Hand-over note: visit to a regional broadcaster

They need a robotic studio camera pedestal: a wheeled base that drives itself about the floor, a column that raises the camera, and a powered pan and tilt head. By day the control room runs the news with nobody on the floor. In the evening one operator works the same pedestal by hand. We expect to sell 60 a year.

**Load and movement**
- The column carries 95 kg including the head; the head carries 70 kg.
- Lens at 1.3 m or lower when down, with at least 650 mm of height travel.
- Base 0.25 m/s in any direction without turning, and able to turn on the spot.
- Height 125 mm/s; pan and tilt 50 deg/s.
- Pan at least 150° each way; tilt at least 30° each way with the prompter fitted.
- By hand: raising or lowering the balanced camera takes 100 N at most.

**Site**
- Level resin floor, indoors, some dust.
- It must pass a 900 mm door, and weigh under 220 kg with their camera equipment, for the scenery lift.
- Cables of 12 mm and thicker lie on the floor; it must not run over them.
- It must stop when the base touches anything.
- After being pushed by hand it must find a floor mark again within 10 mm.
- Live microphones stand 2 m away and must not hear it.
- 230 V socket, 850 W at most for the pedestal and head.

**Must fit**
- Head joint: flat base, four 3/8-16 UNC bolts on a 111 mm circle.
- Camera: two 3/8-16 UNC threads, 70 mm apart.
- Prompter monitor: VESA 100.
- Tracking ring: 515 mm across, four M5 threads on a 475 mm circle.

**Money**
Works cost €24,000 without camera equipment. They have seen dearer offers and turned them down.

**Design reasoning**

**What the studio asks of the machine**

Two uses pull against each other. The robot needs geared motors on every axis; the operator needs every axis to move freely. So each drive must let go or follow the hand, and the load must be balanced without power.

I size for about 240 kg: a pedestal of some 143 kg plus 95 kg on the column. With the column up I put the centre of gravity at 1.0 m, an estimate. The 900 mm door limits the width, so the steering axes stand 560 by 488 mm apart and the base is 796 mm wide over its safety edges. To topple over a 244 mm half-track, the centre of gravity must rise √(1.0² + 0.244²) − 1.0 = 0.029 m, or 0.29 J per kg. At 0.3 m/s the base brings 0.045 J per kg. By hand at 1 m/s it brings 0.5 J and can topple if stopped dead. A label on the column limits hand moves to 0.6 m/s, or 0.18 J, with the column up, and to a slow walk of 0.8 m/s, or 0.32 J, with it down. Lowering the ram's load of 2,420 N by 0.375 m brings the centre of gravity to 1.0 − 2,420 × 0.375 / (240 × 9.81) = 0.61 m, where toppling takes 0.46 J.

**Why the column has two stages**

The lens sits 568 mm above the top tube's end. A single stage needs a tube of at least 650 mm travel plus 117 mm between guide rollers. Standing 55 mm off the floor, it puts the lens at 1,390 mm, which is too high. Two stages of 375 mm give 750 mm of travel and a lens height of 1,180 to 1,930 mm. The column passes through the chassis; its floor plate is 25 mm above the floor and the hose elbow under it 12 mm.

The three tubes are 6063 extrusions, because long bores with flats and strip slots are costly to machine. Hardened strips, 20 by 6 mm, are bonded on, since steel rollers would mark the aluminium. The upper stage's rollers are only 95 mm apart, so 0.1 mm of play there becomes about 1 mm at the raised lens. Shims from 0.1 to 1 mm take it out. Two eccentric rollers on the edges of one strip per stage resist pan torque: 62 Nm at 43 mm is 1.4 kN.

**Balancing 95 kg**

A counterweight loses at once: even for this customer's 50 kg of head and camera, it takes the rig past 220 kg. A motor alone could lift the load, but the operator would have to lift 932 N plus the stages.

A gas ram pushes the middle stage, and three ropes over its sheaves lift the top stage twice as far. The ram therefore carries double the payload, 1,864 N, plus the stages; I estimate 2,420 N. A 45 mm bore at 17.5 bar gives 1.75 × 1,590 = 2,780 N. The ram takes 0.6 litres over its stroke from a 5.7 litre tank, so the force drifts about 5 % either way from mid-height, some 60 N at the head when moved slowly. A drag screw holds that in manual use. The tank's 5 mm wall sees 1.75 × 95 / 5 = 33 MPa. It is TIG-welded and proof-tested at 27 bar, above the 19 bar relief valve. The welds to its flat ends bend as well, in metal softened by the heat, and have to be worked out before release.

The height motor only corrects and accelerates. Two 5 mm ropes on a 100 mm drum pull the middle stage up and down. The drive is rated at 1,900 N and 75 mm/s there, which is 142 W from a 200 W motor, and gives 150 mm/s at the head. A rope breaks at 17 kN against a peak of 3 kN. A hand clutch frees the drum. A turning catch holds the unloaded column down.

**Wheels that turn without scrubbing**

One wide wheel scrubs when it steers on the spot. Each set has twin 125 mm polyurethane wheels, one keyed to the axle and one free, so they can roll in opposite directions. Two sets on a diagonal drive; driving all four doubles the motors for nothing. Rolling at 2 % takes 47 N and 0.3 m/s² takes 72 N, so each driven axle needs 119 × 0.0625 / 2 = 3.7 Nm. It is rated at 11 Nm. A 46:54 gear pair sets the motor 100 mm above the axle, 7.5 mm clear of the tyres.

**One belt, one servo, one hand ring**

Four steering servos would cost three more gearmotors and leave the operator no mechanical steering. One toothed belt joins all four sets, and is quieter than a chain. The axes are 70 and 61 belt pitches apart, so four 40-tooth pulleys, two keyed and two on clutches with a single position, keep the sets parallel. If each tyre twists on a patch of 8 mm mean radius at 0.6 friction, eight need about 11 Nm; the servo gives 32 Nm. By hand that is about 35 N at the 325 mm radius of the steering ring.

The ring turns a telescopic square shaft through a 4:1 step-up, which the base undoes. Play in the two sliding squares is about 3.7° each way at the shaft, but under 1° at the wheels. At full height 50 mm of bar is still inside the sleeve.

To turn on the spot, tooth clutches free the two driven sets from the belt and lock them square to their diagonal. Slip rings feed their motors, so steering is endless.

**A head that tilts about the camera**

With the tilt axis under the platform, 70 kg standing 140 mm above it takes 70 × 9.81 × 0.14 × sin 30° = 48 Nm just to hold. A side arm puts the axis level with the camera instead. The platform bolts on at four heights, 16 mm apart, and the rail slides fore and aft.

Pan and tilt share one drive: 0.4 Nm × 160 × 0.7 efficiency = 45 Nm, at 60 deg/s. For 70 kg at a 0.35 m radius of gyration, reaching that speed in 0.5 s takes 18 Nm. In manual use the motor follows a torque sensor. The one-sided cradle loads its platform joint with 687 N × 107 mm = 73 Nm. Over the 10 mm from screw axis to edge, that is 1.8 kN on each of four M8 screws, against a proof load of 21 kN even in class 8.8.

**Making sixty a year**

The chassis is 20 mm 6061 aluminium plate, routed so that one set-up places every hub. It weighs about 26 kg; steel of equal stiffness weighs twice that. The head's arm and pan housing are sand-cast A356 with 7 mm walls, 2° draft and 3 mm of stock on machined faces. Die-casting tools would not pay at this volume, nor would injection moulds for the base cover, which is vacuum-formed ABS with 5° draft. Small covers are sintered nylon, and sheet brackets are laser-cut. Gearmotors, reducers, clutches and bearings are bought.

**Cables, stops and finding the mark**

The head gets 36 V, not mains, through its hollow pan axis. Its outside cable hangs from a boom that clears the steering ring by more than 50 mm. A guard 10 mm above the floor pushes cables aside. Things lower than 153 mm pass under the bumper, so the guard carries a safety edge of its own, 10 to 25 mm above the floor. Two stop buttons, the contact bumper and this edge lie in series and cut all drives. Absolute sensors read heading and height behind the clutches. Wheel travel is lost in manual use, so two optical sensors look for floor marks.

**Assembly and service**

Wheel sets go onto the chassis first, then tank, electrics and belts. The column, with its stages nested and its rollers fitted, drops in from above. Wiring, covers, height drive, ring, head and camera follow. The base cover splits under its access panels, so either half comes off with the column in place, once the access panels, the lifting handles with their collars and the height drive's cover are off and the cables on it are freed.

**Check against the brief**

- Column 95 kg, head 70 kg: the gas and the platform's screws hold them by calculation; the column's rollers and the reducers' bearings are to be proof-loaded.
- Lens height and travel: met, 1,180 mm and 750 mm.
- Speeds: met by rating, at 0.3 m/s, 150 mm/s and 60 deg/s.
- Crabbing and turning on the spot: met.
- Pan: met, 178° each way.
- Tilt with prompter: met, 32° each way, with the pan bars rising 12° to the rear. One 30° index step lower, they would meet the cable boom at two pan angles beyond about 25° up, so the handbook bars that step and any lower one. As set, the zoom demand's clamp knob comes nearest the boom, 465 mm behind the tilt axis and 252 mm below it. At 32° up it stands 1,130 − 465 × sin 32° − 252 × cos 32° = 670 mm high with the column down; the boom and its cable reach some 655 mm there.
- Hand force: missed on a fast full stroke, else to be tested. At the ends of the stroke the gas alone takes some 60 N moved slowly and near 90 N moved fast, before friction, and the drag screw must be slackened first. A fast full descent takes 2,420 / 2 × (6.0/6.3 × (6.3/5.7)^1.4 − 1) = 116 N; a second equal tank halves that, and fits across from the steering servo if the floor sensor there moves. The sensor's new place and the hose between the tanks have still to be worked out.
- Door: met, 796 mm over the guard's safety edge; with the lens along the base, the head and pan bars stay within that.
- Mass: budget 180 kg; the pieces add up to an estimated 194 kg. A second tank adds about 6 kg, which leaves 20 kg, under a tenth, for the drum brake, the battery and the remaining safety edges. To be weighed.
- Floor cables: to be tested with the safety edge on the guard, which meets them first. The gap is 10 mm, but a soft 12 mm cable could be pinched under the edge; slots let the guard go 3 mm lower.
- Stop on touch: missed for things that meet the base only between 25 and 153 mm up, above the guard's safety edge and below the bumper, for overhanging things that meet only the cover, above 168 mm, and at the rear, where the cable bracket stands 122 mm beyond the bumper and senses nothing. Safety edges on the skirt, on the cover and round the bracket must join the bumper's circuit; their corners and leads have still to be worked out. A floor cable may stop the base.
- Floor mark within 10 mm: to be tested.
- Noise: to be tested; the power supply has a fan, and if the microphones hear it, a fanless supply must take its place.
- Dust: not shown. The fan draws air through open slots in the power box; a filter, and the cooling that it leaves, are still to be worked out.
- Power: to be tested. Every load at its rating takes 36 V × 20.6 A = 742 W, or about 824 W from the socket if the supply is 90 % efficient. Short peaks up to the supply's 22 A would draw about 880 W, so the base board holds the total to 20.7 A, with slower starts. Even at 88 % efficiency that is 36 × 20.7 / 0.88 = 847 W. The draw is to be measured, since a poorer supply would need a lower limit.
- Interfaces: met for the head, with four 3/8-16 UNC bolts on 111 mm, the camera, with two 70 mm apart, and the prompter monitor, with VESA 100. The tracking ring's four M5 screws lie on 475 mm, but 70° and 110° apart. The brief doesn't give the spacing, so the buyer must be asked, and the spider's arms turned if it differs.
- Cost: not costed; the parts list must be priced against the €24,000 before release. The single steering servo, two driven sets, shared head drive and low tooling serve it.

Some weak spots remain. With the prompter on and the rail as set, the head is an estimated 19 Nm nose-heavy; the drive holds it, and moving the rail back and the platform down a row balances it. Without mains the base rolls free until its parking pad is screwed down; the wheel clutches must close without current, and a small battery must open them for moving it unplugged. The battery's place and charging have still to be worked out, and so has a feed for these clutches apart from the steering clutch, which closes with current. If the gas leaks, the full load asks 121 Nm of the drum, above its 95 Nm rating though below its 150 Nm peak; with the clutch open, only the gas and the drag screw hold it. An overspeed brake on the drum, behind the clutch, must catch it; it has to be sized for 121 Nm and the jolt.

**Open points**

- The model that follows doesn't have these yet: the drum brake, the wheel clutches that close without current and their battery, the safety edges on the skirt, on the cover and round the cable bracket, the second tank, the power box's dust filter, and the label with the hand speeds.
- They hold up its release.

design.py (build123d, millimetres) builds the pieces and their assembly, and ends with product, the parts list, where each made piece names the folder of its shop programs. Part 1 of 5:

FILE: design.py
"""Robotic studio camera pedestal: crabbing base, two-stage gas-balanced column, side-arm pan and tilt head."""
from collections import defaultdict
from functools import cache, wraps
from math import acos, atan2, cos, degrees, hypot, pi, radians, sin, sqrt, tan

from build123d import *


# ---- Base covers
WHEEL_X, WHEEL_Y = 280, 244  # steering axes, 70 and 61 belt pitches apart, and the centres of all corner radii
GUARD_Z, GUARD_T = (10, 58), 3
SKIRT_Z, SKIRT_T, SKIRT_R, SKIRT_GAP = (26, 168), 1.5, 137, 200
SKIRT_SCREWS, BUMPER_LEAD, EDGE_LEAD, BUMPER_T, BUMPER_H = (48, 146), (70, 160), (70, 17.5), 14, 15
HANGER_X, HANGER_Y, HANGER_T, HANGER_SCREWS = 130, 125, 10, (72, 100)
COVER_Z, COVER_R, COVER_DRAFT, COVER_WALL, COVER_EDGE, COVER_SEAM = 164, 134, 5, 3, 14, 1
DOME_R, DOME_Z = 2000, 375
BOSS_R, BOSS_Z = 92, 358
COLLAR_R, COLLAR_Z = 160, 392
CAP_D, CAP_H, CAP_WALL, CAP_PCD, CAP_PORT, CAP_FLUTES = 156, 26, 3, 132, 46, 24
PANEL_Y, PANEL_SIZE, PANEL_SCREWS, PANEL_T, GASKET_T, GASKET_FITTED = 272, (250, 96), (226, 72), 2, 1.5, 1.2
HANDLE_X, HANDLE_Y, HANDLE_SEAT, HANDLE_Z, HANDLE_D, HANDLE_BEND = 170, 320, 349, 396, 14, 24
HANDLE_SOCKET, HANDLE_SPIGOT, HANDLE_COLLAR, HANDLE_PIN_Z = (335, 360), 19, 25, 354.5
BUTTON_HOLE = 22.3  # IEC 60947-5-1 panel hole

# ---- Chassis and wheel sets
CHASSIS_Z, DECK, CHASSIS_R = 234, 254, 112
TYRE_D, RIM_D, TYRE_W, TWIN_GAP = 125, 100, 30, 4
AXLE_Z, AXLE_D, TIGHT = TYRE_D / 2, 15, 0.012
FORK_IN, CHEEK_T, FORK_W, CROWN_Z, FORK_SCREWS = 36, 12, 84, (194, 214), 60
MODULE, GEAR_TEETH, PINION_TEETH, GEAR_Y, BACKLASH = 2, 54, 46, (49, 65), 0.15
MOTOR_Z = AXLE_Z + MODULE * (GEAR_TEETH + PINION_TEETH) / 2
MOTOR_PCD, SPINDLE_PCD, HUB_PCD, PULLEY_PCD, GEARBOX_PCD, MOUNT_PCD = 44, 48, 76, 70, 52, 88
AXLE_KEYS, AXLE_KEY, SPINDLE_KEY_Z, SPINDLE_KEY = (17, 56.5), (5, 14), 274, (6, 14)
HUB_Z, HUB_D, SPINDLE_D = (224, 264), 60, 25
BELT_PITCH, BELT_W, BELT_BACK, GROOVE_W, GROOVE_DEEP, TOOTH_FACE = 8, 15, 2.4, 5.2, 3.4, 17  # HTD 8M
LOOP_TEETH, LARGE_TEETH, SMALL_TEETH = 40, 72, 18
LOOP_Z, UPPER_Z = 268, 287  # lower ends of the pulleys' teeth
FLANGE_SEAT, FLANGE_T = 34, 3
CHANGE_Z, CHANGE_KEY_Z, CHANGE_PCD, MAGNET_PCD = (282, 302), 293, 83, 60
SERVO_AT, SERVO_Z, SERVO_SLIDE = (WHEEL_X - 208.5, -WHEEL_Y), 274, 5
IDLER_X, IDLER_THROW, IDLER_STEPS = 351.2, 3, [(-6, -16), (0, 0), (6, 16)]  # three holes and the eccentric set the belt's tension; its span has 62 pitches
SHAFT_IDLER, RING_IDLER, TENSION_THROW = (-135.8, 188), (118, 65.6), 5  # the ring's idler is measured along and across the line to the shaft
SLIP_Z, SLIP_T, SLIP_REACH, SLIP_FEET, SLIP_PCD = 319, 3, 115, 32, 36
SLIP_STUB_D, ENCODER_SHAFT_D, COUPLING_D = 8, 6, 11.9
TANK_X, TANK_Z, TANK_D, TANK_WALL, TANK_L, TANK_END, TANK_PORT, TANK_SCREWS = 240, 126, 200, 5, 200, 20, 25, 110
BOX_X, BOX_L, BOX_W, BOX_Z, BOX_T, BOX_SCREWS, SIDE_SCREWS = -292, 212, 190, 80, 1.5, (182, 140), (184, 150)
SUPPLY_X, SUPPLY_SCREWS = 40, (70, 110)
INLET_Y, OUTLET_Y, DATA_Y, SOCKET_Z, FEED_Y, FEED_Z, M16_HOLE = -48, 12, 62, 120, -60, 150, 16.3
LOOM_SEATS, LOOM_D, LOOM_T, LOOM_SCREWS, PARKING_AT = [(0, -122), (95, -135)], 13, 10, (111, 127), (-66, -125)
LOOM_Z = BOX_Z - BOX_T - LOOM_T
BOARD_X, BASE_BOARD, BASE_BOARD_SCREWS, STANDOFF = 235, (140, 210), [(x, y) for x in (-64, 64) for y in (-99, 0, 99)], 10
BASE_PLUGS = {"J1": (-48, 88), "J2": (6, 90), "J3": (-48, -86), "J4": (-8, -86), "J5": (-52, -46), "J6": (16, -66), "J7": (-56, -66), "J8": (30, 56),
              "J9": (32, -50), "J10": (-28, -96), "J11": (-18, 94), "J12": (58, 18), "J13": (44, 88), "J14": (38, -88), "J15": (-64, 72)}
HEAD_PLUGS = {"J1": (-32, -44), "J2": (26, -48), "J3": (26, 48), "J4": (-8, -48), "J5": (-8, 48), "J6": (60, 0)}
FUSE_PEG = (-39, 71.5)
BRIDGE_AT, BRIDGE_SCREWS = (-250, -40), 116
DATUM_AT = [(-30, -255), (30, 255)]
RESISTOR_AT, RESISTOR_SCREWS = (272, 148), (35, 37)
CHASSIS_PORTS = {"supply": (-235, 45), "data": (-300, 60), "head": (-305, -60), "hose": (-96, -104), "servo": (205, -135), "bumper": (322, 70)}

# ---- Column; its angles count from the height drive
COLUMN_TURN, STAGE_TRAVEL = -95, 375
SHROUD_D, SHROUD_T, SHROUD_Z, SHROUD_NOTCH, NOTCH_Z, LID_T = 300, 1.5, 380, 40, 549, 4
FLOOR_Z, FIXED_Z, MID_Z, TOP_Z = 25, (35, 587), (55, 593), (76, 612)
FIXED_FLAT, DRIVE_FLAT, FIXED_WALL, MID_R, MID_BORE, MID_SEAT, TOP_R, TOP_BORE = 100, 110, 8, 70, 64, 60, 40, 30
BAY_FLAT, BAY_W, BAY_FRONT, BAY_SIDE = 124, 132, 12, 6  # the fixed tube's bay for the drum and its ropes
EVEN, ODD = (0, 120, 240), (60, 180, 300)
STRIP_W, STRIP_T, STRIP_L = 20, 6, 530
FIXED_ROLLERS, MID_ROLLERS, ROLLER_D, ROLLER_IN, BLOCK_SCREWS, WINDOW, SHIM_T = (440, 557), (468, 563), 24, 12.5, 46, (28.4, 32, 4.5), 0.5
FIXED_FLANK, MID_FLANK, FLANK_D, PLUG_D, PLUG_L, PLUG_HEAD, PLUG_THROW = (180, 498), (240, 515), 16, 20, 16, 4, 1
HEIGHT_SENSOR, WIRE_R, SENSOR_T, SENSOR_SCREWS, COLUMN_DRAG = (120, 470), 90, 32, 38, (60, 498)
MID_FOOT_T, MID_CAP_T, TOP_FOOT_T, BUFFER_T, MID_PCD, TOP_PCD, RAM_PCD = 12, 8, 8, 8, 130, 70, 72
RAM_BORE, RAM_D, RAM_TOP, ROD_D = 45, 55, 490, 20
PISTON_Z = MID_Z[0] + STAGE_TRAVEL + BUFFER_T
SHEAVE_PITCH, SHEAVE_Z, ROPE_R, ROPE_D = 44, 567, 53.5, 2.5
HEIGHT_ROPE_D, DRUM_PITCH, DRUM_D, DRUM_W, DRUM_WEB, DRUM_LEAD, DRUM_END, DEAD_TURNS = 5, 100, 98.5, 42, 12, 5.5, 4, 2
TERMINALS = (8, 15)  # how far the height ropes' sleeves stand off the middle foot and the middle cap
DRUM_OUT, DRUM_PCD, DRUM_SPIGOT, GROOVE_ROOT, KEYHOLE_R, KEYHOLE_D, KEYHOLE_W, KEYHOLE_DEEP = 13, 50, 31.5, 2.9, 38.5, 11, 6, 9
DRUM_Z, DRUM_WINDOW, LIFT_PLATE, LIFT_PLATE_T, LIFT_PILOT, LIFT_PCD, LIFT_MOTOR_L, LIFT_COVER_SCREWS = 498, 108, (110, 144), 12, 66, 84, 150, 36
LIFT_SCREWS = [(x, y) for x in (-40, 0, 40) for y in (-63, 63)]
BRACKET_LEG, BRACKET_T, BRACKET_L, BRACKET_HOLE, BRACKET_SCREWS = 60, 8, 70, 38, 40
MANIFOLD_TURN, MANIFOLD_Z, MANIFOLD_H, MANIFOLD_PORTS, MANIFOLD_SCREWS = 300, 500, 43, 38, [(-26, 12), (26, 12)]
CATCH_TURN, CATCH_R, CATCH_T, CATCH_PIVOT, CATCH_BLOCK, CATCH_SCREWS = 120, 128, 12, 16, (50, 52, 34), [(-14, -12), (14, -12)]
SHAFT_TURN, SHAFT_R, SLEEVE_W, BAR_W, SHAFT_PLAY = 240, 165, 12.7, 10, 0.3
SHAFT_TUBE_Z, SLEEVE_Z, BAR_Z = (210, 577), (160, 605), (180, 645)
SHAFT_BORE, DRIVE_BUSH_D, DRIVE_BUSH_L = 20, 21, 27
TOP_SEAT_D, TOP_BEARING_W, TOP_GROOVE_D, LID_NOTCH_D = 32.05, 10, 19, 38
ARM_TOP, RING_BELT_Z, DISH_Z, DISH_T, DISH_FLAT, DISH_SLOPE, DISH_SIDE, DISH_BEND, DISH_HOLE, DISH_PCD = 624, 628, 657, 6, 181, 56, 32, 13, 156, 174
RING_BEARING_Z = DISH_Z - 18
BELT_GUARD_T, BELT_GUARD_SCREWS = 2, [(116, -16), (116, 16)]
RING_R, RING_Z, RING_TUBE, RING_WALL, SPOKE_T, SPOKES, MARKER_TURN = 325, 555, 25, 2, 15, (105, 225, 345), 74
TRAY_Z, TRAY_D, WEIGHT_D, WEIGHT_H, WEIGHT_PCD = (668, 692), 312, 64, 18, 232
HEAD_PCD, BOLT_D, BOLT_PITCH = 111, 9.525, 25.4 / 16  # four-bolt flat base, 3/8-16 UNC
BOOM_TURN, BOOM_Z, BOOM_D, BOOM_LEGS, BOOM_BENDS, BOOM_BEND = 212, 680, 12, (70, 190, 50), (22, 80), 40

# ---- Head: x along the lens, y to its left
PAN, TILT, TILT_RANGE = -115, 15, 32
FOOT_D, FOOT_TOP, SOCKET_UP = 155, 727, 12
PAN_R, PAN_Z, CAST_WALL, CAST_FLOOR, SEAT, CAST_DRAFT, CAST_STOCK, CAST_FILLET = 110, (735, 858), 7, 9, 12, 2, 3, 3
LID_SCREWS = [(-70, -70), (70, -70), (-99, 119), (99, 119)]
ARM_Y, TILT_Z, ARM_W, ARM_UP, ARM_DOWN, ARM_R, ARM_RIM, ARM_OUT, ARM_WALL = 135, 1130, 250, 115, 385, 70, 80, 190, 3
ARM_BOLTS, ARM_DOWELS, ARM_PORT_Z = [(x, z) for x in (-55, 55) for z in (775, 840)], [(-75, 808), (75, 808)], 820
ARM_POSTS = [(x, y) for x in (-58, 58) for y in (45, -262)]
POD_AT, POD_SCREWS, DRAG_AT = (22, -232), 70, (-110, 48)
HEAD_BOARD, HEAD_BOARD_Y, HEAD_BOARD_SCREWS = (150, 120), -165, [(x, y) for x in (-69, 69) for y in (-54, 54)]
REDUCER_D, REDUCER_PILOT, REDUCER_PCD, OUTPUT_PCD, OUTPUT_OUT, BRAKE_PCD = 110, 86, 98, 54, 20, 62
CRADLE_Y, CRADLE_L, PLATFORM_U, CRADLE_SCREWS = (107, 127), 220, (-160, -140), (-84, -28, 28, 84)
CRADLE_ROWS = [sum(PLATFORM_U) / 2 + 16 * k for k in range(-1, 3)]  # heights that the platform can take
RAIL_X, RAIL_W, RAIL_TOP, RAIL_PITCH, RAIL_ROWS, CAMERA_BOLTS, CAMERA_BOLT_HEAD, CAMERA_BOLT_IN = (-300, 400), 90, -110, 60, 56, (-40, 30), 15, 11
CAMERA_U, LENS_U, LENS_X = -75, 50, 60
PLATE_T, PROMPTER_SCREWS, BAR_SCREWS = 10, (325, 380), (-285, -245)
MONITOR_X, MONITOR_U, MONITOR_SIZE, VESA = 610, -150, (335, 470, 50), 100
PROMPTER_STAYS = [(372, -212), (MONITOR_X, MONITOR_U - 24)]
HOOD_X, HOOD_T, HOOD_W, HOOD_V, HOOD_ROOF, HOOD_SIDE, GLASS_LEAN, HOOD_LIP, LENS_HOLE, GLASS_ROOM = 375, 1.5, 460, (-85, 120), 72, 71, 40, 20, 144, 2
HOOD_LOW, HOOD_HIGH, HOOD_RING_T = [(-50, -72), (50, -72)], [(-90, 95), (90, 95)], 6
POST_AT, POST_L, POST_D, SHELF_T = [(x, y) for x in (-260, -200) for y in (-112, 112)], 278, 14, 6
SHELF_U = RAIL_TOP + SHELF_T + POST_L
SPIDER_U, SPIDER_T = SHELF_U + SHELF_T + POST_L, 6
TRACKER_X, TRACKER_D, TRACKER_BORE, TRACKER_H, TRACKER_FACETS, TRACKER_PCD = -240, 515, 445, 54, 16, 475
FINDER_SCREWS, CROSS_SCREWS, SENDER_SCREWS = [(-310, 0), (-250, 0)], [(-255, 0), (-205, 0)], [(-255, -145), (-205, -145)]
CROSS_AT, CROSS_L, CROSS_D, CLAMP_SLIT, DEMAND_OFFSET, INDEX_PCD, INDEX_DEEP = (-332, -222), 290, 32, 2, 48, 23, 10
CLAMP_W, CLAMP_L, CLAMP_DROP, PAN_BAR_D, PAN_BAR_LEGS, PAN_BAR_BEND, PAN_BAR_SPLAY, PAN_BAR_DROP = 32, 36, 24, 20, (60, 235), 60, 30, -12  # the bars rise to the rear, and so clear the cable boom

UP, DOWN, FRONT, BACK, LEFT, RIGHT = (0, 0, 1), (0, 0, -1), (1, 0, 0), (-1, 0, 0), (0, 1, 0), (0, -1, 0)
ON, UNDER = (Align.CENTER, Align.CENTER, Align.MIN), (Align.CENTER, Align.CENTER, Align.MAX)
CUT = Mode.SUBTRACT
ALU, SHEET_ALU, PROFILE_ALU, CAST_ALU = "aluminium 6061-T6", "aluminium 5052-H32", "aluminium 6063-T6", "aluminium A356"
MILD, STRUCTURAL, SHAFT_STEEL, SHEET_STEEL, STAINLESS = "mild steel S235", "structural steel S355", "steel C45", "steel DC01", "stainless steel 304"
BLACK, PLASTIC, ANODISED, BRIGHT = "#1d1c1c paint", "#1d1c1c plastic", "black anodised aluminium", "aluminium"

PIECES, MAKERS, FEATURES, NOTED = {}, {}, {}, []


# ------------------------------------------------------------------ features
def piece(name, material=None, finish=None, **more):
    """Enters a piece in the parts list, and keeps its holes, turned outline and bends for the shop."""
    def enter(build):
        @cache
        @wraps(build)
        def make():
            NOTED.append(defaultdict(list))
            part = build()
            part.label, FEATURES[name] = name, NOTED.pop()
            return part
        entry = {"material": material, "finish": finish, "folder": None if "bought" in more else name.lower().replace(" ", "_"), **more}
        PIECES[name], MAKERS[name] = {k: v for k, v in entry.items() if v}, make
        return make
    return enter


def note(kind, value):
    if NOTED:
        NOTED[-1][kind].append(value)


def polar(r, angle):
    return r * cos(radians(angle)), r * sin(radians(angle))


def frame(origin, out=UP, x=None):
    return Location(Plane(origin, x_dir=x, z_dir=out))


def spots(points, z, out=UP):
    return [frame((x, y, z), out) for x, y in points]


def circle_of(pcd, count, start=0):
    return [polar(pcd / 2, start + 360 * k / count) for k in range(count)]


def grid_of(dx, dy, x=0, y=0):
    return sorted({(x + i * dx / 2, y + j * dy / 2) for i in (-1, 1) for j in (-1, 1)})


def radial(r, angle, z, aside=0):
    """A frame on the side of something upright: z outward, y up."""
    return Rot(0, 0, angle) * frame((r, aside, z), FRONT, LEFT)


def within(frames, places):
    return [f * p for f in frames for p in places]


def rod(places, d, length, mode=Mode.ADD, align=ON):
    with Locations(*places):
        Cylinder(d / 2, length, align=align, mode=mode)


def slab(at, w, h, r, height, mode=Mode.ADD):
    with BuildSketch(Plane(at)) as s:
        RectangleRounded(w, h, r) if r else Rectangle(w, h)
    extrude(s.sketch, height, mode=mode)


def noted_holes(places, **sizes):
    for p in places:
        note("holes", dict(at=tuple(p.position), along=tuple(-Plane(p).z_dir), **sizes))


def drill_point(places, d, depth):
    with Locations(*within(places, [Pos(0, 0, -depth)])):
        Cone(0, d / 2, 0.3 * d, align=UNDER, mode=CUT)


def drilled(places, d, depth, blind=False, counterbore=None, countersink=None, reamed=False):
    rod(places, d, depth, CUT, UNDER)
    if blind:
        drill_point(places, d, depth)
    if counterbore:
        rod(places, *counterbore, CUT, UNDER)
    if countersink:
        with Locations(*places):
            Cone(0, countersink / 2, countersink / 2, align=UNDER, mode=CUT)
    noted_holes(places, d=d, depth=depth, blind=blind, counterbore=counterbore, countersink=countersink, reamed=reamed)


COARSE = {3: 0.5, 4: 0.7, 5: 0.8, 6: 1, 8: 1.25, 10: 1.5, 12: 1.75, BOLT_D: BOLT_PITCH}


def thread(place, d, length, male, pitch=None):
    note("threads", {"male": male, "d": d, "pitch": pitch or COARSE[d], "from": tuple(place.position), "to": tuple((place * Pos(0, 0, -length)).position)})


def tapped(places, d, depth, blind=True, pitch=None):
    pitch = pitch or COARSE[d]
    core, deep = round(d - pitch + 0.01, 1), depth + 3 * pitch * blind
    rod(places, d, depth, CUT, UNDER)
    if blind:
        rod(places, core, deep, CUT, UNDER)
        drill_point(places, core, deep)
    for p in places:
        thread(p, d, depth, False, pitch)
    noted_holes(places, d=core, depth=deep, blind=blind, tap=d, pitch=pitch, tap_depth=depth)


def revolved(points, mode=Mode.ADD, rounds=()):
    """Revolves an (r, z) outline about z; rounds are (corner number, radius)."""
    with BuildSketch(Plane.XZ) as s:
        Polygon(*points, align=None)
        for k, r in rounds:
            fillet(s.vertices().sort_by_distance((*points[k], 0))[0], r)
    return revolve(s.sketch, Axis.Z, mode=mode)


def turned(start, steps, bore=(), edge=0.5):
    """A turned body from z = start: steps and bore are (diameter, z where it ends); outside corners are chamfered."""
    def stairs(rows):
        ends = [start] + [z for _, z in rows]
        ramps = [0.5 * (abs(a[0] - b[0]) < 0.2) for a, b in zip(rows, rows[1:])] + [0]
        return [(d / 2, z) for (d, z1), z0, ramp in zip(rows, ends, ramps) for z in (z0, z1 - ramp)]
    outside, inside = stairs(steps), stairs(bore or [(0, steps[-1][1])])[::-1]
    corners, sides = [Vector(p) for p in outside + inside], ([], [])
    for k, b in enumerate(corners):
        u, v = b - corners[k - 1], corners[(k + 1) % len(corners)] - b
        size = min(edge, 0.4 * u.length, 0.4 * v.length)
        broken = [b - u.normalized() * size, b + v.normalized() * size] if size and b.X and u.normalized().cross(v.normalized()).Z > 0.5 else [b]
        sides[k >= len(outside)].extend((p.X, p.Y) for p in broken)
    note("turned", sides)
    revolved(sides[0] + sides[1])


def groove(d, z0, z1, outside):
    revolved([(d / 2, z0), (outside / 2 + 1, z0), (outside / 2 + 1, z1), (d / 2, z1)], CUT)
    note("grooves", (d, z0, z1, outside))


def screwed_end(d, pitch, shoulder, tip):
    """An outside thread, with a relief at its shoulder."""
    way = 1 if tip > shoulder else -1
    relief = sorted((shoulder, shoulder + way * 2 * pitch))
    revolved([(d / 2 - 0.7 * pitch, relief[0]), (d / 2, relief[0]), (d / 2, relief[1]), (d / 2 - 0.7 * pitch, relief[1])], CUT)
    note("grooves", (d - 1.4 * pitch, *relief, d))
    thread(frame((0, 0, tip), (0, 0, way)), d, abs(tip - shoulder) - 2 * pitch, True, pitch)


def keyway(bore, width, z0, z1):
    reach = bore / 2 + 0.4 * width + 0.3
    slab(Pos(reach / 2, 0, z0), reach, width, 0, z1 - z0, CUT)
    note("broached", ({"type": "keyway", "w": width, "to": reach}, z0, z1))


def square_hole(width, z0, z1):
    slab(Pos(0, 0, z0), width, width, 0, z1 - z0, CUT)
    note("broached", ({"type": "rect", "w": width, "h": width}, z0, z1))


def key_place(shaft, key, z):
    return frame((shaft / 2 - 0.6 * key[0], 0, z), FRONT, UP)


def key_shape(at, key, mode=Mode.ADD):
    with BuildSketch(Plane(at)) as s:
        SlotOverall(key[1], key[0])
    extrude(s.sketch, key[0], mode=mode)
    note("key seats", (tuple(at.position), *key))


def pulley_d(teeth):
    return round(teeth * BELT_PITCH / pi - 1.37, 1)


def belt_teeth(teeth, z):
    with BuildSketch(Plane.XY.offset(z)) as s:
        with PolarLocations(pulley_d(teeth) / 2 - GROOVE_DEEP + GROOVE_W, teeth):
            SlotOverall(2 * GROOVE_W, GROOVE_W)
    extrude(s.sketch, TOOTH_FACE, mode=CUT)
    note("belt teeth", (teeth, z))


def gear_outline(teeth):
    pitch_r, angle = MODULE * teeth / 2, radians(20)
    def half(r):
        roll = acos(min(1, pitch_r * cos(angle) / r))
        return degrees((pi * MODULE / 2 - BACKLASH) / (2 * pitch_r) + tan(angle) - angle - tan(roll) + roll)
    radii = (pitch_r - 1.25 * MODULE, pitch_r - 0.25 * MODULE, pitch_r + MODULE)
    flanks = [[polar(r, 360 * k / teeth - side * half(r)) for r in radii[::side]] for k in range(teeth) for side in (1, -1)]
    with BuildSketch() as s:
        with BuildLine():
            for a, b in zip(flanks, flanks[1:] + flanks[:1]):
                ThreePointArc(*a)
                Line(a[-1], b[0])
        make_face()
    return s.sketch


def hull(circles, grow=0):
    """The outline of a band round circles (x, y, r) that are listed anticlockwise; one with a negative r presses on the band from outside."""
    pairs = list(zip(circles, circles[1:] + circles[:1]))
    ways = [degrees(atan2(b[1] - a[1], b[0] - a[0]) - acos((a[2] - b[2]) / hypot(b[0] - a[0], b[1] - a[1]))) for a, b in pairs]
    on = lambda c, way: Vector(c[:2]) + Vector(polar(c[2] + grow, way))
    with BuildSketch() as s:
        with BuildLine():
            for k, (a, b) in enumerate(pairs):
                wrap = (ways[k] - ways[k - 1]) % 360 - 360 * (a[2] < 0)
                ThreePointArc(on(a, ways[k - 1]), on(a, ways[k - 1] + wrap / 2), on(a, ways[k]))
                Line(on(a, ways[k]), on(b, ways[k]))
        make_face()
    return s.sketch


def outline(points, r=0, holes=(), windows=()):
    """A flat shape with rounded corners, round holes (x, y, d) and windows (x, y, w, h, r)."""
    if sum(a[0] * b[1] - a[1] * b[0] for a, b in zip(points, points[1:] + points[:1])) < 0:
        points = points[::-1]
    with BuildSketch() as s:
        Polygon(*points, align=None)
        if r:
            fillet(s.vertices(), r)
        for x, y, d in holes:
            with Locations((x, y)):
                Circle(d / 2, mode=CUT)
        for x, y, *size in windows:
            with Locations((x, y)):
                RectangleRounded(*size, mode=CUT)
    return s.sketch


def strip_of(width, y0, y1):
    return [(-width / 2, y0), (width / 2, y0), (width / 2, y1), (-width / 2, y1)]


def raised(sketch, z0, z1, mode=Mode.ADD):
    extrude(Pos(0, 0, z0) * sketch, z1 - z0, dir=UP, mode=mode)


def panel(sketch, t, at=Location(), flat=Location()):
    """One flat face of a sheet metal piece; flat is where it lies in the blank."""
    extrude(at * sketch, t, dir=Plane(at).z_dir)
    note("blank", flat * sketch)
    return at, flat, t


def fold(middle, heading, angle, radius, t):
    """The frame past a bend that leaves a panel's edge toward heading."""
    centre = t + radius if angle > 0 else -radius
    return Pos(*middle) * Rot(0, 0, heading - 90) * Pos(0, 0, centre) * Rot(angle, 0, 0) * Pos(0, 0, -centre)


def flange(parent, middle, heading, width, angle, sketch, radius=None):
    at, flat, t = parent
    radius = radius or t
    k = 0.38 if radius <= t else 0.5
    edge, allowance = fold(middle, heading, 0, radius, t), radians(abs(angle)) * (radius + k * t)
    hinge = at * edge * Pos(0, 0, t + radius if angle > 0 else -radius)
    revolve(at * edge * Rot(90, 0, 0) * outline(strip_of(width, 0, t)), Axis(hinge.position, Plane(hinge).x_dir * angle), abs(angle))
    note("blank", flat * edge * outline(strip_of(width, 0, allowance)))
    a, b = (tuple((flat * edge * Pos(x, allowance / 2)).position)[:2] for x in (-width / 2, width / 2))
    note("bends", {"from": a, "to": b, "angle": angle, "radius": radius, "k": k})
    return panel(sketch, t, at * fold(middle, heading, angle, radius, t), flat * edge * Pos(0, allowance))


def bent_bar(legs, bends, radius, d, wall=0):
    """Rod or tube from the origin along x, bent in the xy plane."""
    with BuildLine() as path:
        last = Line((0, 0), (legs[0], 0))
        for leg, angle in zip(legs[1:], bends):
            arc = JernArc(last @ 1, last % 1, radius, angle)
            last = Line(arc @ 1, arc @ 1 + (arc % 1) * leg)
    with BuildSketch(Plane.YZ) as s:
        Circle(d / 2)
        if wall:
            Circle(d / 2 - wall, mode=CUT)
    sweep(s.sketch, path.wire())
    note("bar", (legs, bends, radius, d, wall))


def past_bends(legs, bends, radius):
    """The frame at the start of the leg of a bent bar that follows these bends."""
    at = Location()
    for leg, angle in zip(legs, bends):
        at *= Pos(leg, radius) * Rot(0, 0, angle) * Pos(0, -radius)
    return at


def profile(sketch, z0, z1):
    raised(sketch, z0, z1)
    note("profile", (sketch, z0, z1))


def plain_ring(outside, bore, z0, z1, edge=0):
    with BuildPart() as p:
        turned(z0, [(outside, z1)], [(bore, z1)] if bore else (), edge)
    return p.part


# ------------------------------------------------------------------ places
STAND = Rot(0, 0, -90)  # the pedestal's front, where the stop buttons are, faces -y
CORNERS = [(WHEEL_X, WHEEL_Y), (-WHEEL_X, WHEEL_Y), (-WHEEL_X, -WHEEL_Y), (WHEEL_X, -WHEEL_Y)]
DRIVEN, RING_SET, SERVO_SET = (0, 2), 1, 3  # two sets on a diagonal drive
SLIP_SETS, SLIP_TURNS = (*DRIVEN, SERVO_SET), (225, 45, 90)
SLIP_FRAMES = [Pos(*CORNERS[k]) * Rot(0, 0, turn) for k, turn in zip(SLIP_SETS, SLIP_TURNS)]
HANGERS = [Pos(x, s * WHEEL_Y) * Rot(0, 0, 90 * s) for s in (1, -1) for x in (-HANGER_X, HANGER_X)]
HANGERS += [Pos(s * WHEEL_X, y) * Rot(0, 0, 90 - 90 * s) for s in (1, -1) for y in (-HANGER_Y, HANGER_Y)]
HANDLE_FEET = grid_of(2 * HANDLE_X, 2 * HANDLE_Y)
CAPS = [Pos(x, y, BOSS_Z) * Rot(0, 0, 45 + 90 * k) for k, (x, y) in enumerate(CORNERS)]
PANELS = [Rot(0, 0, turn) * Pos(0, 0, DOME_Z - DOME_R) * Rot(-degrees(PANEL_Y / DOME_R), 0, 0) * Pos(0, 0, DOME_R + 3.5) for turn in (0, 180)]
COLUMN = Rot(0, 0, COLUMN_TURN)
ROPE_LUG = (BAY_FLAT + LIFT_PLATE_T - DRUM_OUT - DRUM_W / 2, DRUM_PITCH / 2)
WIRE_LUG, SENSOR_SEAT = polar(WIRE_R, HEIGHT_SENSOR[0]), radial(DRIVE_FLAT, *HEIGHT_SENSOR)
RING_IDLER_AT = Rot(0, 0, SHAFT_TURN) * Pos(*RING_IDLER)
CATCH_SEAT = radial(DRIVE_FLAT, CATCH_TURN, FIXED_Z[1] - CATCH_BLOCK[1] / 2)
SHAFT_AT = polar(SHAFT_R, COLUMN_TURN + SHAFT_TURN)
SHAFT_THROW = Rot(0, 0, -65)  # the eccentric stands half way, with its throw along the belt
HEAD_BOLTS = circle_of(HEAD_PCD, 4, 45)
TRAY_SCREWS = circle_of(HEAD_PCD, 2, 90)
TRAY = Rot(0, 0, BOOM_TURN)
HEAD = Rot(0, 0, PAN)
ARM = frame((0, ARM_Y, TILT_Z), LEFT, BACK)
CRADLE = HEAD * Pos(0, 0, TILT_Z) * Rot(0, -TILT, 0)
RAIL_MID = (PLATFORM_U[1] + RAIL_TOP) / 2


def upright(y):
    """For a plate drawn in side view, with its underside at y and its thickness toward -y."""
    return frame((0, y, 0), RIGHT, FRONT)


def hexagon(inset):
    """Corners of the fixed tube."""
    a, b = DRIVE_FLAT - inset, FIXED_FLAT - inset
    return [tuple((Rot(0, 0, turn) * Pos(a, side * (2 * b - a) / sqrt(3))).position)[:2] for turn in EVEN for side in (-1, 1)]


TUBE_SCREWS = grid_of(0, 80, BAY_FLAT - BAY_FRONT / 2) + hexagon(FIXED_WALL)[2:]


def fixed_outline(grow=0):
    with BuildSketch() as s:
        add(outline(hexagon(-grow), 12))
        RectangleRounded(BAY_FLAT + grow, BAY_W + 2 * grow, 8, align=(Align.MIN, Align.CENTER))
    return s.sketch


def plan(place):
    return tuple(place.position)[:2]


def rope_points(side):
    return [tuple(radial(ROPE_R, turn, 0, side * SHEAVE_PITCH / 2).position)[:2] for turn in ODD]


# ------------------------------------------------------------------ chassis and wheel sets
@piece("Chassis", ALU, BRIGHT)
def make_chassis():
    t, hubs = DECK - CHASSIS_Z, CORNERS + [SHAFT_AT]
    with BuildPart() as p:
        slab(Pos(0, 0, CHASSIS_Z), 2 * (WHEEL_X + CHASSIS_R), 2 * (WHEEL_Y + CHASSIS_R), CHASSIS_R, t)
        raised(COLUMN * fixed_outline(0.5), CHASSIS_Z, DECK, CUT)
        rod(spots(hubs, CHASSIS_Z), HUB_D, t, CUT)
        rod(spots([SERVO_AT], CHASSIS_Z), 63 + SERVO_SLIDE, t, CUT)
        drilled(spots(CHASSIS_PORTS.values(), DECK), 24, t, countersink=26)
        drilled(within([Pos(*c) for c in hubs], spots(circle_of(HUB_PCD, 4, 15), DECK)), 6.6, t)
        drilled(within(HANGERS, spots([(x, 0) for x in HANGER_SCREWS], DECK)), 5.5, t)
        drilled(spots(grid_of(*BOX_SCREWS, BOX_X), DECK), 5.5, t)
        drilled(spots(HANDLE_FEET, DECK), 9, t)
        drilled(spots(grid_of(TANK_SCREWS, TANK_L + TANK_END, TANK_X), DECK), 6.6, t)
        tapped(within([Pos(*SERVO_AT)], spots(circle_of(MOUNT_PCD, 4, 45), DECK)), 6, t, False)
        tapped(within([COLUMN * Rot(0, 0, a) for a in ODD], spots(grid_of(0, BRACKET_SCREWS, FIXED_FLAT + BRACKET_HOLE), DECK)), 8, t, False)
        tapped(within([Pos(IDLER_X, IDLER_THROW)], spots(IDLER_STEPS, DECK)), 8, t, False)
        tapped([Pos(*SHAFT_IDLER, DECK) * SHAFT_THROW * Pos(TENSION_THROW, 0)], 6, t, False)
        tapped(within(SLIP_FRAMES, spots(grid_of(0, SLIP_FEET, SLIP_REACH), DECK)), 8, t, False)
        tapped(spots(grid_of(*RESISTOR_SCREWS, *RESISTOR_AT) + grid_of(0, BRIDGE_SCREWS, *BRIDGE_AT), DECK), 4, 10)
        tapped(within([Pos(BOARD_X, 0)], spots(BASE_BOARD_SCREWS, DECK)), 3, 8)
        tapped(spots(DATUM_AT, DECK), 18, t, False, 1)
    return p.part


def cheek(motor):
    """Side of a wheel fork, drawn from outside: y up from the floor, inner face at z = 0."""
    with BuildPart() as p:
        corner = FORK_W / 2 - 4
        raised(hull([(0, AXLE_Z, 26), (corner, 125, 4), (corner, CROWN_Z[1] - 4, 4), (-corner, CROWN_Z[1] - 4, 4), (-corner, 125, 4)]), 0, CHEEK_T)
        rod([Pos(0, AXLE_Z)], 32 - TIGHT, 9, CUT)  # seat of bearing 6002
        rod([Pos(0, AXLE_Z)], 27, CHEEK_T, CUT)
        rod([Pos(0, MOTOR_Z)], 26.1 if motor else 62, CHEEK_T, CUT)
        drilled(spots(grid_of(FORK_SCREWS, 0, 0, sum(CROWN_Z) / 2), CHEEK_T), 6.6, CHEEK_T, counterbore=(11, 6))
        if motor:
            drilled(within([Pos(0, MOTOR_Z)], spots(circle_of(MOTOR_PCD, 4, 45), CHEEK_T)), 5.5, CHEEK_T, counterbore=(11, 6))
    return p.part


@piece("Open cheek", ALU, BRIGHT)
def make_open_cheek():
    return cheek(False)


@piece("Motor cheek", ALU, BRIGHT)
def make_motor_cheek():
    return cheek(True)


@piece("Fork crown", ALU, BRIGHT)
def make_fork_crown():
    t = CROWN_Z[1] - CROWN_Z[0]
    with BuildPart() as p:
        slab(Pos(), FORK_W, 2 * FORK_IN, 2, t)
        slab(Pos(), FORK_W, 14, 0, 9, CUT)  # way for the motor's wires
        rod([Pos()], 20, t, CUT)
        drilled(spots(circle_of(SPINDLE_PCD, 4, 45), 0, DOWN), 6.6, t, counterbore=(11, 7.5))
        tapped([frame((x, y, t / 2), (0, y, 0)) for x, y in grid_of(FORK_SCREWS, 2 * FORK_IN)], 6, 12)
    return p.part


def spindle(shoulder, top, key_z):
    z = CROWN_Z[1]
    with BuildPart() as p:
        turned(z - 4, [(19.95, z), (64, z + 8), (31, HUB_Z[0]), (SPINDLE_D + TIGHT, HUB_Z[1]), (SPINDLE_D - 0.04, shoulder), (20, top)], [(12, top)])
        screwed_end(20, 1, shoulder, top)
        key_shape(key_place(SPINDLE_D, SPINDLE_KEY, key_z), SPINDLE_KEY, CUT)
        tapped(spots(circle_of(SPINDLE_PCD, 4, 45), z, DOWN), 6, 8, False)
    return p.part


@piece("Spindle", SHAFT_STEEL, "blackened steel")
def make_spindle():
    return spindle(LOOP_Z + TOOTH_FACE - 2, LOOP_Z + TOOTH_FACE + 12, SPINDLE_KEY_Z)


@piece("Clutch spindle", SHAFT_STEEL, "blackened steel")
def make_clutch_spindle():
    return spindle(CHANGE_Z[1] - 1, CHANGE_Z[1] + 12, CHANGE_KEY_Z)


@piece("Spindle spacer", SHAFT_STEEL, "blackened steel")
def make_spindle_spacer():
    return plain_ring(31, SPINDLE_D + 0.2, HUB_Z[0] + 12, HUB_Z[1] - 12, 0.5)  # leads the nut's force from one inner ring to the other


@piece("Clutch spacer", SHAFT_STEEL, "blackened steel")
def make_clutch_spacer():
    return plain_ring(31, SPINDLE_D + 0.2, HUB_Z[1], CHANGE_Z[0] - 12, 0.3)


@piece("Steering hub", ALU, BRIGHT)
def make_steering_hub():
    z0, z1 = HUB_Z
    with BuildPart() as p:
        turned(z0, [(90, CHASSIS_Z), (HUB_D - 0.1, z1)], [(47 - TIGHT, z0 + 12), (41, z1 - 12), (47 - TIGHT, z1)])  # seats of two bearings 6005
        tapped(spots(circle_of(HUB_PCD, 4, 15), z0, DOWN), 6, CHASSIS_Z - z0, False)
    return p.part


@piece("Axle", SHAFT_STEEL, "blackened steel")
def make_axle():
    end = FORK_IN + 9
    with BuildPart() as p:
        turned(-end, [(AXLE_D + TIGHT, -TWIN_GAP / 2), (19, TWIN_GAP / 2), (AXLE_D + TIGHT, GEAR_Y[1] - 0.5)])
        tapped([Pos(0, 0, GEAR_Y[1] - 0.5)], 6, 15)
        for z in AXLE_KEYS:
            key_shape(key_place(AXLE_D, AXLE_KEY, z), AXLE_KEY, CUT)
    return p.part


@piece("Axle spacer", ALU, BRIGHT)
def make_axle_spacer():
    return plain_ring(19, AXLE_D + 0.2, 0, FORK_IN - TWIN_GAP / 2 - TYRE_W, 0.3)


@piece("Keyed wheel", ALU, BRIGHT)
def make_keyed_wheel():
    with BuildPart() as p:
        turned(0, [(RIM_D - 0.1, TYRE_W)], [(AXLE_D, TYRE_W)], 0.8)
        keyway(AXLE_D, AXLE_KEY[0], 0, TYRE_W)
    return p.part


@piece("Free wheel", ALU, BRIGHT)
def make_free_wheel():
    with BuildPart() as p:
        turned(0, [(RIM_D - 0.1, TYRE_W)], [(32 - TIGHT, 9), (27, TYRE_W - 9), (32 - TIGHT, TYRE_W)], 0.8)  # seats of two bearings 6002
    return p.part


def spur_gear(teeth, bore, key):
    width, tip, r = GEAR_Y[1] - GEAR_Y[0], MODULE * (teeth + 2) / 2, bore / 2
    note("turned", ([(tip, 0), (tip, width)], [(r, width), (r, 0)]))
    with BuildPart() as p:
        raised(gear_outline(teeth), 0, width)
        rod([Pos()], bore, width, CUT)
        keyway(bore, key, 0, width)
    return p.part


@piece("Axle gear", SHAFT_STEEL, "blackened steel")
def make_axle_gear():
    return spur_gear(GEAR_TEETH, AXLE_D, AXLE_KEY[0])


@piece("Drive pinion", SHAFT_STEEL, "blackened steel")
def make_drive_pinion():
    return spur_gear(PINION_TEETH, 12, 4)


@piece("Loop pulley", ALU, BRIGHT)
def make_loop_pulley():
    d = pulley_d(LOOP_TEETH)
    with BuildPart() as p:
        turned(-2, [(d + 7, 0), (d, TOOTH_FACE)], [(SPINDLE_D, TOOTH_FACE)])
        belt_teeth(LOOP_TEETH, 0)
        keyway(SPINDLE_D, SPINDLE_KEY[0], -2, TOOTH_FACE)
        tapped(spots(circle_of(PULLEY_PCD, 4, 45), TOOTH_FACE), 6, TOOTH_FACE + 2, False)
    return p.part


@piece("Clutch pulley", ALU, BRIGHT)
def make_clutch_pulley():
    d = pulley_d(LOOP_TEETH)
    with BuildPart() as p:
        turned(-2, [(d + 7, 0), (d, TOOTH_FACE)], [(41, CHANGE_Z[0] - 12 - LOOP_Z), (47 - TIGHT, TOOTH_FACE)])  # seat of bearing 6005
        belt_teeth(LOOP_TEETH, 0)
        tapped(spots(circle_of(CHANGE_PCD, 4, 45), TOOTH_FACE), 5, 11)
    return p.part


@piece("Large pulley", ALU, BRIGHT)
def make_large_pulley():
    d = pulley_d(LARGE_TEETH)
    with BuildPart() as p:
        turned(-2, [(d + 6, 0), (d, TOOTH_FACE)], [(50, 6), (158, TOOTH_FACE)])
        belt_teeth(LARGE_TEETH, 0)
        drilled(spots(circle_of(PULLEY_PCD, 4, 45), 6), 6.6, 8)
    return p.part


@piece("Servo pulley", ALU, BRIGHT)
def make_servo_pulley():
    d, top = pulley_d(SMALL_TEETH), TOOTH_FACE + FLANGE_T
    with BuildPart() as p:
        turned(-2, [(d + 6, 0), (d, TOOTH_FACE), (FLANGE_SEAT + 0.05, top)], [(14, top)])
        belt_teeth(SMALL_TEETH, 0)
        keyway(14, 5, -2, top)
    return p.part


@piece("Shaft pulley", ALU, BRIGHT)
def make_shaft_pulley():
    d, foot, top = pulley_d(SMALL_TEETH), HUB_Z[1] - UPPER_Z, TOOTH_FACE + FLANGE_T
    with BuildPart() as p:
        turned(foot, [(31, foot + 3), (50, 0), (d, TOOTH_FACE), (FLANGE_SEAT + 0.05, top)], [(SPINDLE_D, top)])
        belt_teeth(SMALL_TEETH, 0)
        tapped([radial(25, a, -10) for a in (0, 90)], 6, 13.5, False)
    return p.part


@piece("Pulley flange", ALU, BRIGHT)
def make_pulley_flange():
    return plain_ring(pulley_d(SMALL_TEETH) + 6, FLANGE_SEAT, TOOTH_FACE, TOOTH_FACE + FLANGE_T, 0.3)


@piece("Servo mount", ALU, BRIGHT)
def make_servo_mount():
    with BuildPart() as p:
        turned(DECK, [(106, DECK + 6), (72, SERVO_Z + 6)], [(62, SERVO_Z), (40.1, SERVO_Z + 6)])
        with BuildSketch(Plane.XY.offset(DECK)):  # the mount slides on its screws to tension the belt
            with Locations(*circle_of(MOUNT_PCD, 4, 45)):
                SlotCenterToCenter(SERVO_SLIDE, 6.6)
        extrude(amount=6, mode=CUT)
        drilled(spots(circle_of(GEARBOX_PCD, 4, 45), SERVO_Z + 6), 5.5, 6)
    return p.part


@piece("Idler eccentric", ALU, BRIGHT)
def make_idler_eccentric():
    with BuildPart() as p:
        turned(DECK, [(27, LOOP_Z + 1), (20 + TIGHT, LOOP_Z + 16)])
        drilled(spots([(0, IDLER_THROW)], LOOP_Z + 16), 8.4, LOOP_Z + 16 - DECK)
    return p.part


def tensioner(foot, belt_z):
    """The eccentric post of a bearing 6204 that presses on the back of a belt."""
    with BuildPart() as p:
        turned(foot, [(27, belt_z + 1), (20 + TIGHT, belt_z + 16)])
        drilled([Pos(TENSION_THROW, 0, belt_z + 16)], 6.4, belt_z + 16 - foot)
    return p.part


@piece("Shaft belt eccentric", ALU, BRIGHT)
def make_shaft_belt_eccentric():
    return tensioner(DECK, UPPER_Z)


@piece("Ring belt eccentric", ALU, BRIGHT)
def make_ring_belt_eccentric():
    return tensioner(ARM_TOP, RING_BELT_Z)


@piece("Slip ring arm", SHEET_ALU, BRIGHT)
def make_slip_ring_arm():
    feet = grid_of(0, SLIP_FEET, SLIP_REACH)
    with BuildPart() as p:  # holds a slip ring and a changeover magnet, or the heading encoder
        raised(hull([(0, 0, 38)] + [(*foot, 10) for foot in feet]), 0, SLIP_T)
        rod([Pos()], 26, SLIP_T, CUT)
        rod(spots(feet, 0), 9, SLIP_T, CUT)
        rod(spots(circle_of(SLIP_PCD, 2, 90), 0), 3.4, SLIP_T, CUT)
        rod(spots(circle_of(MAGNET_PCD, 4, 45), 0), 5.5, SLIP_T, CUT)
    return p.part


@piece("Tank shell", ALU, BRIGHT)
def make_tank_shell():
    return plain_ring(TANK_D, TANK_D - 2 * TANK_WALL, 0, TANK_L)


@piece("Tank end", ALU, BRIGHT)
def make_tank_end():
    r, top, ear = TANK_D / 2 + 6, CHASSIS_Z - TANK_Z, TANK_SCREWS / 2 + 10
    with BuildPart() as p:
        raised(hull([(0, 0, r), (ear, top - 5, 5), (-ear, top - 5, 5)]), 0, TANK_END)
        tapped(spots([(0, -TANK_PORT)], TANK_END), 10, TANK_END, False, 1)
        tapped([frame((x, top, TANK_END / 2), LEFT) for x, _ in grid_of(TANK_SCREWS, 0)], 6, 12)
    return p.part


@piece("Power box", SHEET_STEEL, BLACK)
def make_power_box():
    bend = 2 * BOX_T
    floor, wall, socket = BOX_L / 2 - bend, CHASSIS_Z - BOX_Z - 2 * bend, SOCKET_Z - BOX_Z - bend
    holes = [(x, y, 4.5) for x, y in grid_of(*SUPPLY_SCREWS, SUPPLY_X)] + [(x, y, 6.4) for x, y in grid_of(*SIDE_SCREWS)]
    # cut-outs of an IEC 60320 inlet module, an IEC 60320 F outlet and a round RJ45 coupler
    rounds = [(DATA_Y, SOCKET_Z, BUTTON_HOLE), (FEED_Y, FEED_Z, M16_HOLE)]
    rear = outline(strip_of(BOX_W, 0, wall), 0, [(y, z - BOX_Z - bend, d) for y, z, d in rounds], [(INLET_Y, socket, 48, 28, 1), (OUTLET_Y, socket, 32, 24, 1)])
    front = outline(strip_of(BOX_W, 0, wall), 0, [(-70, 90, 4.3)], [(x, 50, 4, 60, 1.9) for x in range(-48, 49, 12)])
    lip = outline(strip_of(BOX_W, 0, 22), 0, [(x, floor - BOX_SCREWS[0] / 2, 6.4) for x, _ in grid_of(BOX_SCREWS[1], 0)])
    with BuildPart() as p:
        base = panel(outline(strip_of(2 * floor, -BOX_W / 2, BOX_W / 2), 0, holes), BOX_T)
        for x, heading, face in ((floor, 0, front), (-floor, 180, rear)):
            flange(flange(base, (x, 0), heading, BOX_W, 90, face), (0, wall), 90, BOX_W, 90, lip)
    return p.part


@piece("Power box lid", SHEET_STEEL, BLACK)
def make_power_box_lid():
    half = BOX_W / 2 + 0.5
    holes = [(x, y, 10) for x, y in grid_of(*SUPPLY_SCREWS, SUPPLY_X)] + [(x, y, 5.5) for x, y in grid_of(*SIDE_SCREWS)]
    side = outline(strip_of(BOX_L, 0, CHASSIS_Z - BOX_Z - 3), 0, (), [(x, 105, 4, 50, 1.9) for x in range(-12, 85, 12)])
    with BuildPart() as p:
        base = panel(outline(strip_of(BOX_L, -half, half), 0, holes), BOX_T)
        for way in (1, -1):
            flange(base, (0, way * half), 90 * way, BOX_L, 90, side)
    return p.part


@piece("Loom bracket", ALU, BLACK)
def make_loom_bracket():
    half, tongue, ear = SIDE_SCREWS[1] / 2 + 12, SKIRT_GAP / 2 - 4, HANGER_Y - HANGER_T / 2
    side = [(half, BOX_L), (half, 40), (ear, 22), (ear, -16.5), (tongue, -16.5)]
    corners = side + [(tongue, -60), (120, -110), (120, -155), (-tongue, -155)] + [(-x, y) for x, y in side[::-1]]
    holes = [(*seat, M16_HOLE) for seat in LOOM_SEATS] + [(*head, 12) for head in grid_of(*SUPPLY_SCREWS[::-1], 0, BOX_L / 2 + SUPPLY_X)]
    with BuildPart() as p:  # hangs between the rear skirt hangers, and bears a tread of 800 N at 75 MPa; its clamps take the pull of the cables
        raised(outline(corners, 3, holes, [(0, 130, 76, 110, 20)]), 0, LOOM_T)
        drilled(spots(grid_of(*SIDE_SCREWS[::-1], 0, BOX_L / 2), LOOM_T), 5.5, LOOM_T)
        tapped([frame((s * ear, BOX_L / 2 - BOX_X - WHEEL_X - r, LOOM_T / 2), (s, 0, 0)) for s in (1, -1) for r in LOOM_SCREWS], 5, 12)
        tapped([Pos(*PARKING_AT, LOOM_T)], 12, LOOM_T, False)
    return p.part


def bare_board(size, screws, pegs=()):
    with BuildPart() as p:
        slab(Pos(), *size, 0, 1.6)
        rod(spots(screws, 0), 3.2, 1.6, CUT)
        if pegs:
            rod(spots(pegs, 0), 2.4, 1.6, CUT)
    return p.part


@piece("Base board", "FR4", "green plastic")
def make_base_board():
    return bare_board(BASE_BOARD, BASE_BOARD_SCREWS, [FUSE_PEG])


@piece("Skirt hanger", ALU, BRIGHT)
def make_skirt_hanger():
    out, top = SKIRT_R - SKIRT_T, COVER_Z - 2
    with BuildPart() as p:
        raised(outline([(60, CHASSIS_Z), (60, 200), (out - 24, 38), (out, 38), (out, top), (110, top), (110, CHASSIS_Z)], 2), 0, HANGER_T)
        tapped([frame((x, CHASSIS_Z, HANGER_T / 2), LEFT) for x in HANGER_SCREWS], 5, 12)
        tapped([frame((out, z, HANGER_T / 2), FRONT) for z in SKIRT_SCREWS], 5, 12)
        drilled(spots([(r, LOOM_Z + LOOM_T / 2) for r in LOOM_SCREWS], HANGER_T), 5.5, HANGER_T)
    return p.part


# ------------------------------------------------------------------ base covers
def band_half(heights, t, radius, screws, rear_leg, slot, front_holes=()):
    """Half of a band round the base: one side, two rolled corners and half of each end."""
    h, rows = heights[1] - heights[0], [z - sum(heights) / 2 for z in screws]
    with BuildPart() as p:
        side = panel(outline(strip_of(2 * WHEEL_X, -h / 2, h / 2), 0, (), [(x, y, 6, slot, 2.9) for x in (-HANGER_X, HANGER_X) for y in rows]), t)
        for way, leg in ((1, WHEEL_Y - 0.5), (-1, rear_leg)):
            end = outline(strip_of(h, 0, leg), 0, front_holes if way > 0 else (), [(-way * y, WHEEL_Y - HANGER_Y, slot, 6, 2.9) for y in rows])
            flange(side, (way * WHEEL_X, 0), 90 - 90 * way, h, 90, end, radius)
    return p.part


@piece("Skirt", SHEET_STEEL, BLACK)
def make_skirt():
    lead = (sum(SKIRT_Z) / 2 - BUMPER_LEAD[1], WHEEL_Y - BUMPER_LEAD[0], 5)
    return band_half(SKIRT_Z, SKIRT_T, SKIRT_R - SKIRT_T, SKIRT_SCREWS, WHEEL_Y - SKIRT_GAP / 2, 6, [lead])


@piece("Cable guard", SHEET_ALU, BLACK)
def make_cable_guard():
    lead = (sum(GUARD_Z) / 2 - EDGE_LEAD[1], WHEEL_Y - EDGE_LEAD[0], 5)
    return band_half(GUARD_Z, GUARD_T, SKIRT_R, SKIRT_SCREWS[:1], WHEEL_Y - 0.5, 12, [lead])  # slots set its height


def drafted(rows, r):
    """Lofts between rounded rectangles (z, width, y0, y1, corner radius), and rounds the last one's edge."""
    sections = []
    for z, width, y0, y1, corner in rows:
        with BuildSketch(Plane((0, (y0 + y1) / 2, z))) as s:
            RectangleRounded(width, y1 - y0, corner)
        sections.append(s.sketch.face())
    with BuildPart() as p:
        loft(sections, ruled=True)
        if r:
            fillet(p.edges().filter_by_position(Axis.Z, rows[-1][0] - 0.01, rows[-1][0] + 0.01), r)
    return p.part


def tapered(z, width, depth, r, height, slope, edge=0):
    with BuildPart() as p:
        with BuildSketch(Plane.XY.offset(z)):
            RectangleRounded(width, depth, r)
        extrude(amount=height, taper=slope)
        if edge:
            fillet(p.edges().group_by(Axis.Z)[-1], edge)
    return p.part


def mound(r, top, slope, depth, edge, inset):
    """A round boss of the base cover, with sides that lean by slope."""
    r, top = r - inset * tan(radians(45 - slope / 2)), top - inset
    with BuildPart() as p:
        revolved([(0, top - depth), (r + depth * tan(radians(slope)), top - depth), (r, top), (0, top)], rounds=[(2, edge - inset)])
    return p.part


@cache
def cover_body(inset, bottom):
    """The base cover as a solid, inset from its outer skin."""
    radius = COVER_R - inset - (bottom - COVER_Z) * tan(radians(COVER_DRAFT))
    with BuildPart() as p:
        with BuildSketch(Plane.XZ):
            with BuildLine():
                dome = Spline(*[(r, DOME_Z - DOME_R + sqrt((DOME_R - inset) ** 2 - r * r)) for r in range(100, 601, 100)])
                Polyline(dome @ 1, (600, 0), (0, 0), (0, (dome @ 0).Y), dome @ 0)
            make_face()
        revolve(axis=Axis.Z)
        add(tapered(bottom, 2 * (WHEEL_X + radius), 2 * (WHEEL_Y + radius), radius, DOME_Z + 5 - bottom, COVER_DRAFT), mode=Mode.INTERSECT)
        fillet(p.edges().filter_by(lambda e: 290 < e.center().Z < BOSS_Z), COVER_EDGE - inset)
        less = inset * tan(radians(22.5))
        w, h = (size + 8 - 2 * less for size in PANEL_SIZE)
        pad = tapered(-10 - inset, w + 20, h + 20, 24 - less, 10, 45, 8 - inset)
        bosses = [Pos(*corner) * mound(BOSS_R, BOSS_Z, 14, 48, 8, inset) for corner in CORNERS]
        bosses += [Rot(0, 0, 20) * mound(COLLAR_R, COLLAR_Z, 55, 38, 12, inset)]
        bosses += [Pos(*foot) * mound(17, HANDLE_SEAT, 30, 14, 8, inset) for foot in HANDLE_FEET]
        for boss in bosses + [at * pad for at in PANELS]:
            add(boss)
            fillet(p.edges(Select.NEW), 3 + inset)
    return p.part


def cover_openings():
    with BuildSketch() as s:
        Circle(SHROUD_D / 2 + 2)
        with Locations(SHAFT_AT):
            Circle(20)
        with Locations(*CORNERS):
            Circle(57)
        with Locations((0, PANEL_Y - 1), (0, 1 - PANEL_Y)):
            RectangleRounded(PANEL_SCREWS[0] - 26, PANEL_SCREWS[1], 10)
    return s.sketch

def cover_half(way):
    # The cover parts under the access panels, so that either half comes off with the column in place
    own = lambda places: [at for at in places if at.position.X * way > 0]
    with BuildPart() as p:
        add(cover_body(0, COVER_Z))
        add(cover_body(COVER_WALL, COVER_Z - 10), mode=CUT)
        raised(cover_openings(), 330, COLLAR_Z + 1, CUT)
        split(bisect_by=Plane((way * COVER_SEAM / 2, 0, 0), z_dir=(way, 0, 0)))
        drilled(own(spots(HANDLE_FEET, HANDLE_SEAT)), HANDLE_SPIGOT + 1, COVER_WALL)
        drilled(own(within(CAPS, spots(circle_of(CAP_PCD, 3, 60), 0))), 4, COVER_WALL)
        drilled(own(within(PANELS, spots(grid_of(*PANEL_SCREWS), 0))), 4.5, COVER_WALL)
    return p.part


@piece("Front cover", "ABS", PLASTIC)
def make_front_cover():
    return cover_half(1)


@piece("Rear cover", "ABS", PLASTIC)
def make_rear_cover():
    return cover_half(-1)


@piece("Panel gasket", "rubber EPDM", "black rubber")
def make_panel_gasket():
    with BuildPart() as p:  # keeps dust from the datum sensor and the panel from rattling
        slab(Pos(), *PANEL_SIZE, 10, GASKET_T)
        slab(Pos(), PANEL_SCREWS[0] - 22, PANEL_SCREWS[1] + 4, 10, GASKET_T, CUT)
        rod(spots(grid_of(*PANEL_SCREWS), 0), 5, GASKET_T, CUT)
    return p.part


@piece("Access panel", SHEET_ALU, BLACK)
def make_access_panel():
    with BuildPart() as p:
        slab(Pos(), *PANEL_SIZE, 10, PANEL_T)
        rod(spots(grid_of(*PANEL_SCREWS), 0), 4.5, PANEL_T, CUT)
    return p.part


def corner_cap(port):
    r, inner, roof = CAP_D / 2, CAP_D / 2 - CAP_WALL, CAP_H - CAP_WALL
    with BuildPart() as hollow:
        revolved([(0, 0), (inner, 0), (inner - 1, roof - 6), (r - 20, roof), (0, roof)], rounds=[(2, 3)])
        for turn in ODD:
            slab(Rot(0, 0, turn) * Pos(CAP_PCD / 2 + 6, 0), 22, 10, 4, roof, CUT)
    with BuildPart() as p:
        revolved([(0, 0), (r, 0), (r - 1, CAP_H - 7), (r - 19, CAP_H), (0, CAP_H)], rounds=[(2, 5), (3, 10)])
        add(hollow.part, mode=CUT)
        rod(spots(circle_of(CAP_D + 13, CAP_FLUTES, 180 / CAP_FLUTES), 4), 16, CAP_H, CUT)
        rod(spots(circle_of(CAP_PCD, 3, 60), 0), 2.7, 13, CUT)
        rod([Pos()], BUTTON_HOLE, CAP_H, CUT)
        if port:
            rod([Pos(CAP_PORT, 0)], M16_HOLE, CAP_H, CUT)
    return p.part


@piece("Corner cap", "PA12", PLASTIC)
def make_corner_cap():
    return corner_cap(False)


@piece("Clamp cap", "PA12", PLASTIC)
def make_clamp_cap():
    return corner_cap(True)


@piece("Lifting handle", STRUCTURAL, BLACK)
def make_lifting_handle():
    leg = HANDLE_Z - HANDLE_SOCKET[0] - HANDLE_BEND
    with BuildPart() as p:
        bent_bar((leg, 2 * (HANDLE_X - HANDLE_BEND), leg), (90, 90), HANDLE_BEND, HANDLE_D)
        tapped([Pos(HANDLE_PIN_Z - HANDLE_SOCKET[0], y, HANDLE_D / 2) for y in (0, 2 * HANDLE_X)], 5, HANDLE_D, False)
    return p.part


@piece("Handle post", ALU, BRIGHT)
def make_handle_post():
    floor, top = HANDLE_SOCKET
    with BuildPart() as p:  # stays on the chassis; the handle plugs into it, and so comes off from above
        turned(DECK, [(24, HANDLE_SEAT - COVER_WALL), (HANDLE_SPIGOT, top)], edge=0.3)
        tapped([frame((0, 0, DECK), DOWN)], 8, 18)
        drilled([Pos(0, 0, top)], HANDLE_D + 0.25, top - floor, blind=True)
        drilled([radial(HANDLE_SPIGOT / 2, 90, HANDLE_PIN_Z)], 5.3, HANDLE_SPIGOT)
    return p.part


@piece("Handle collar", ALU, ANODISED)
def make_handle_collar():
    with BuildPart() as p:  # holds the cover down on the post
        turned(HANDLE_SEAT, [(HANDLE_COLLAR, HANDLE_SOCKET[1])], [(HANDLE_SPIGOT + 0.2, HANDLE_SOCKET[1])], 0.8)
        drilled([radial(HANDLE_COLLAR / 2, 90, HANDLE_PIN_Z)], 5.3, HANDLE_COLLAR)
    return p.part
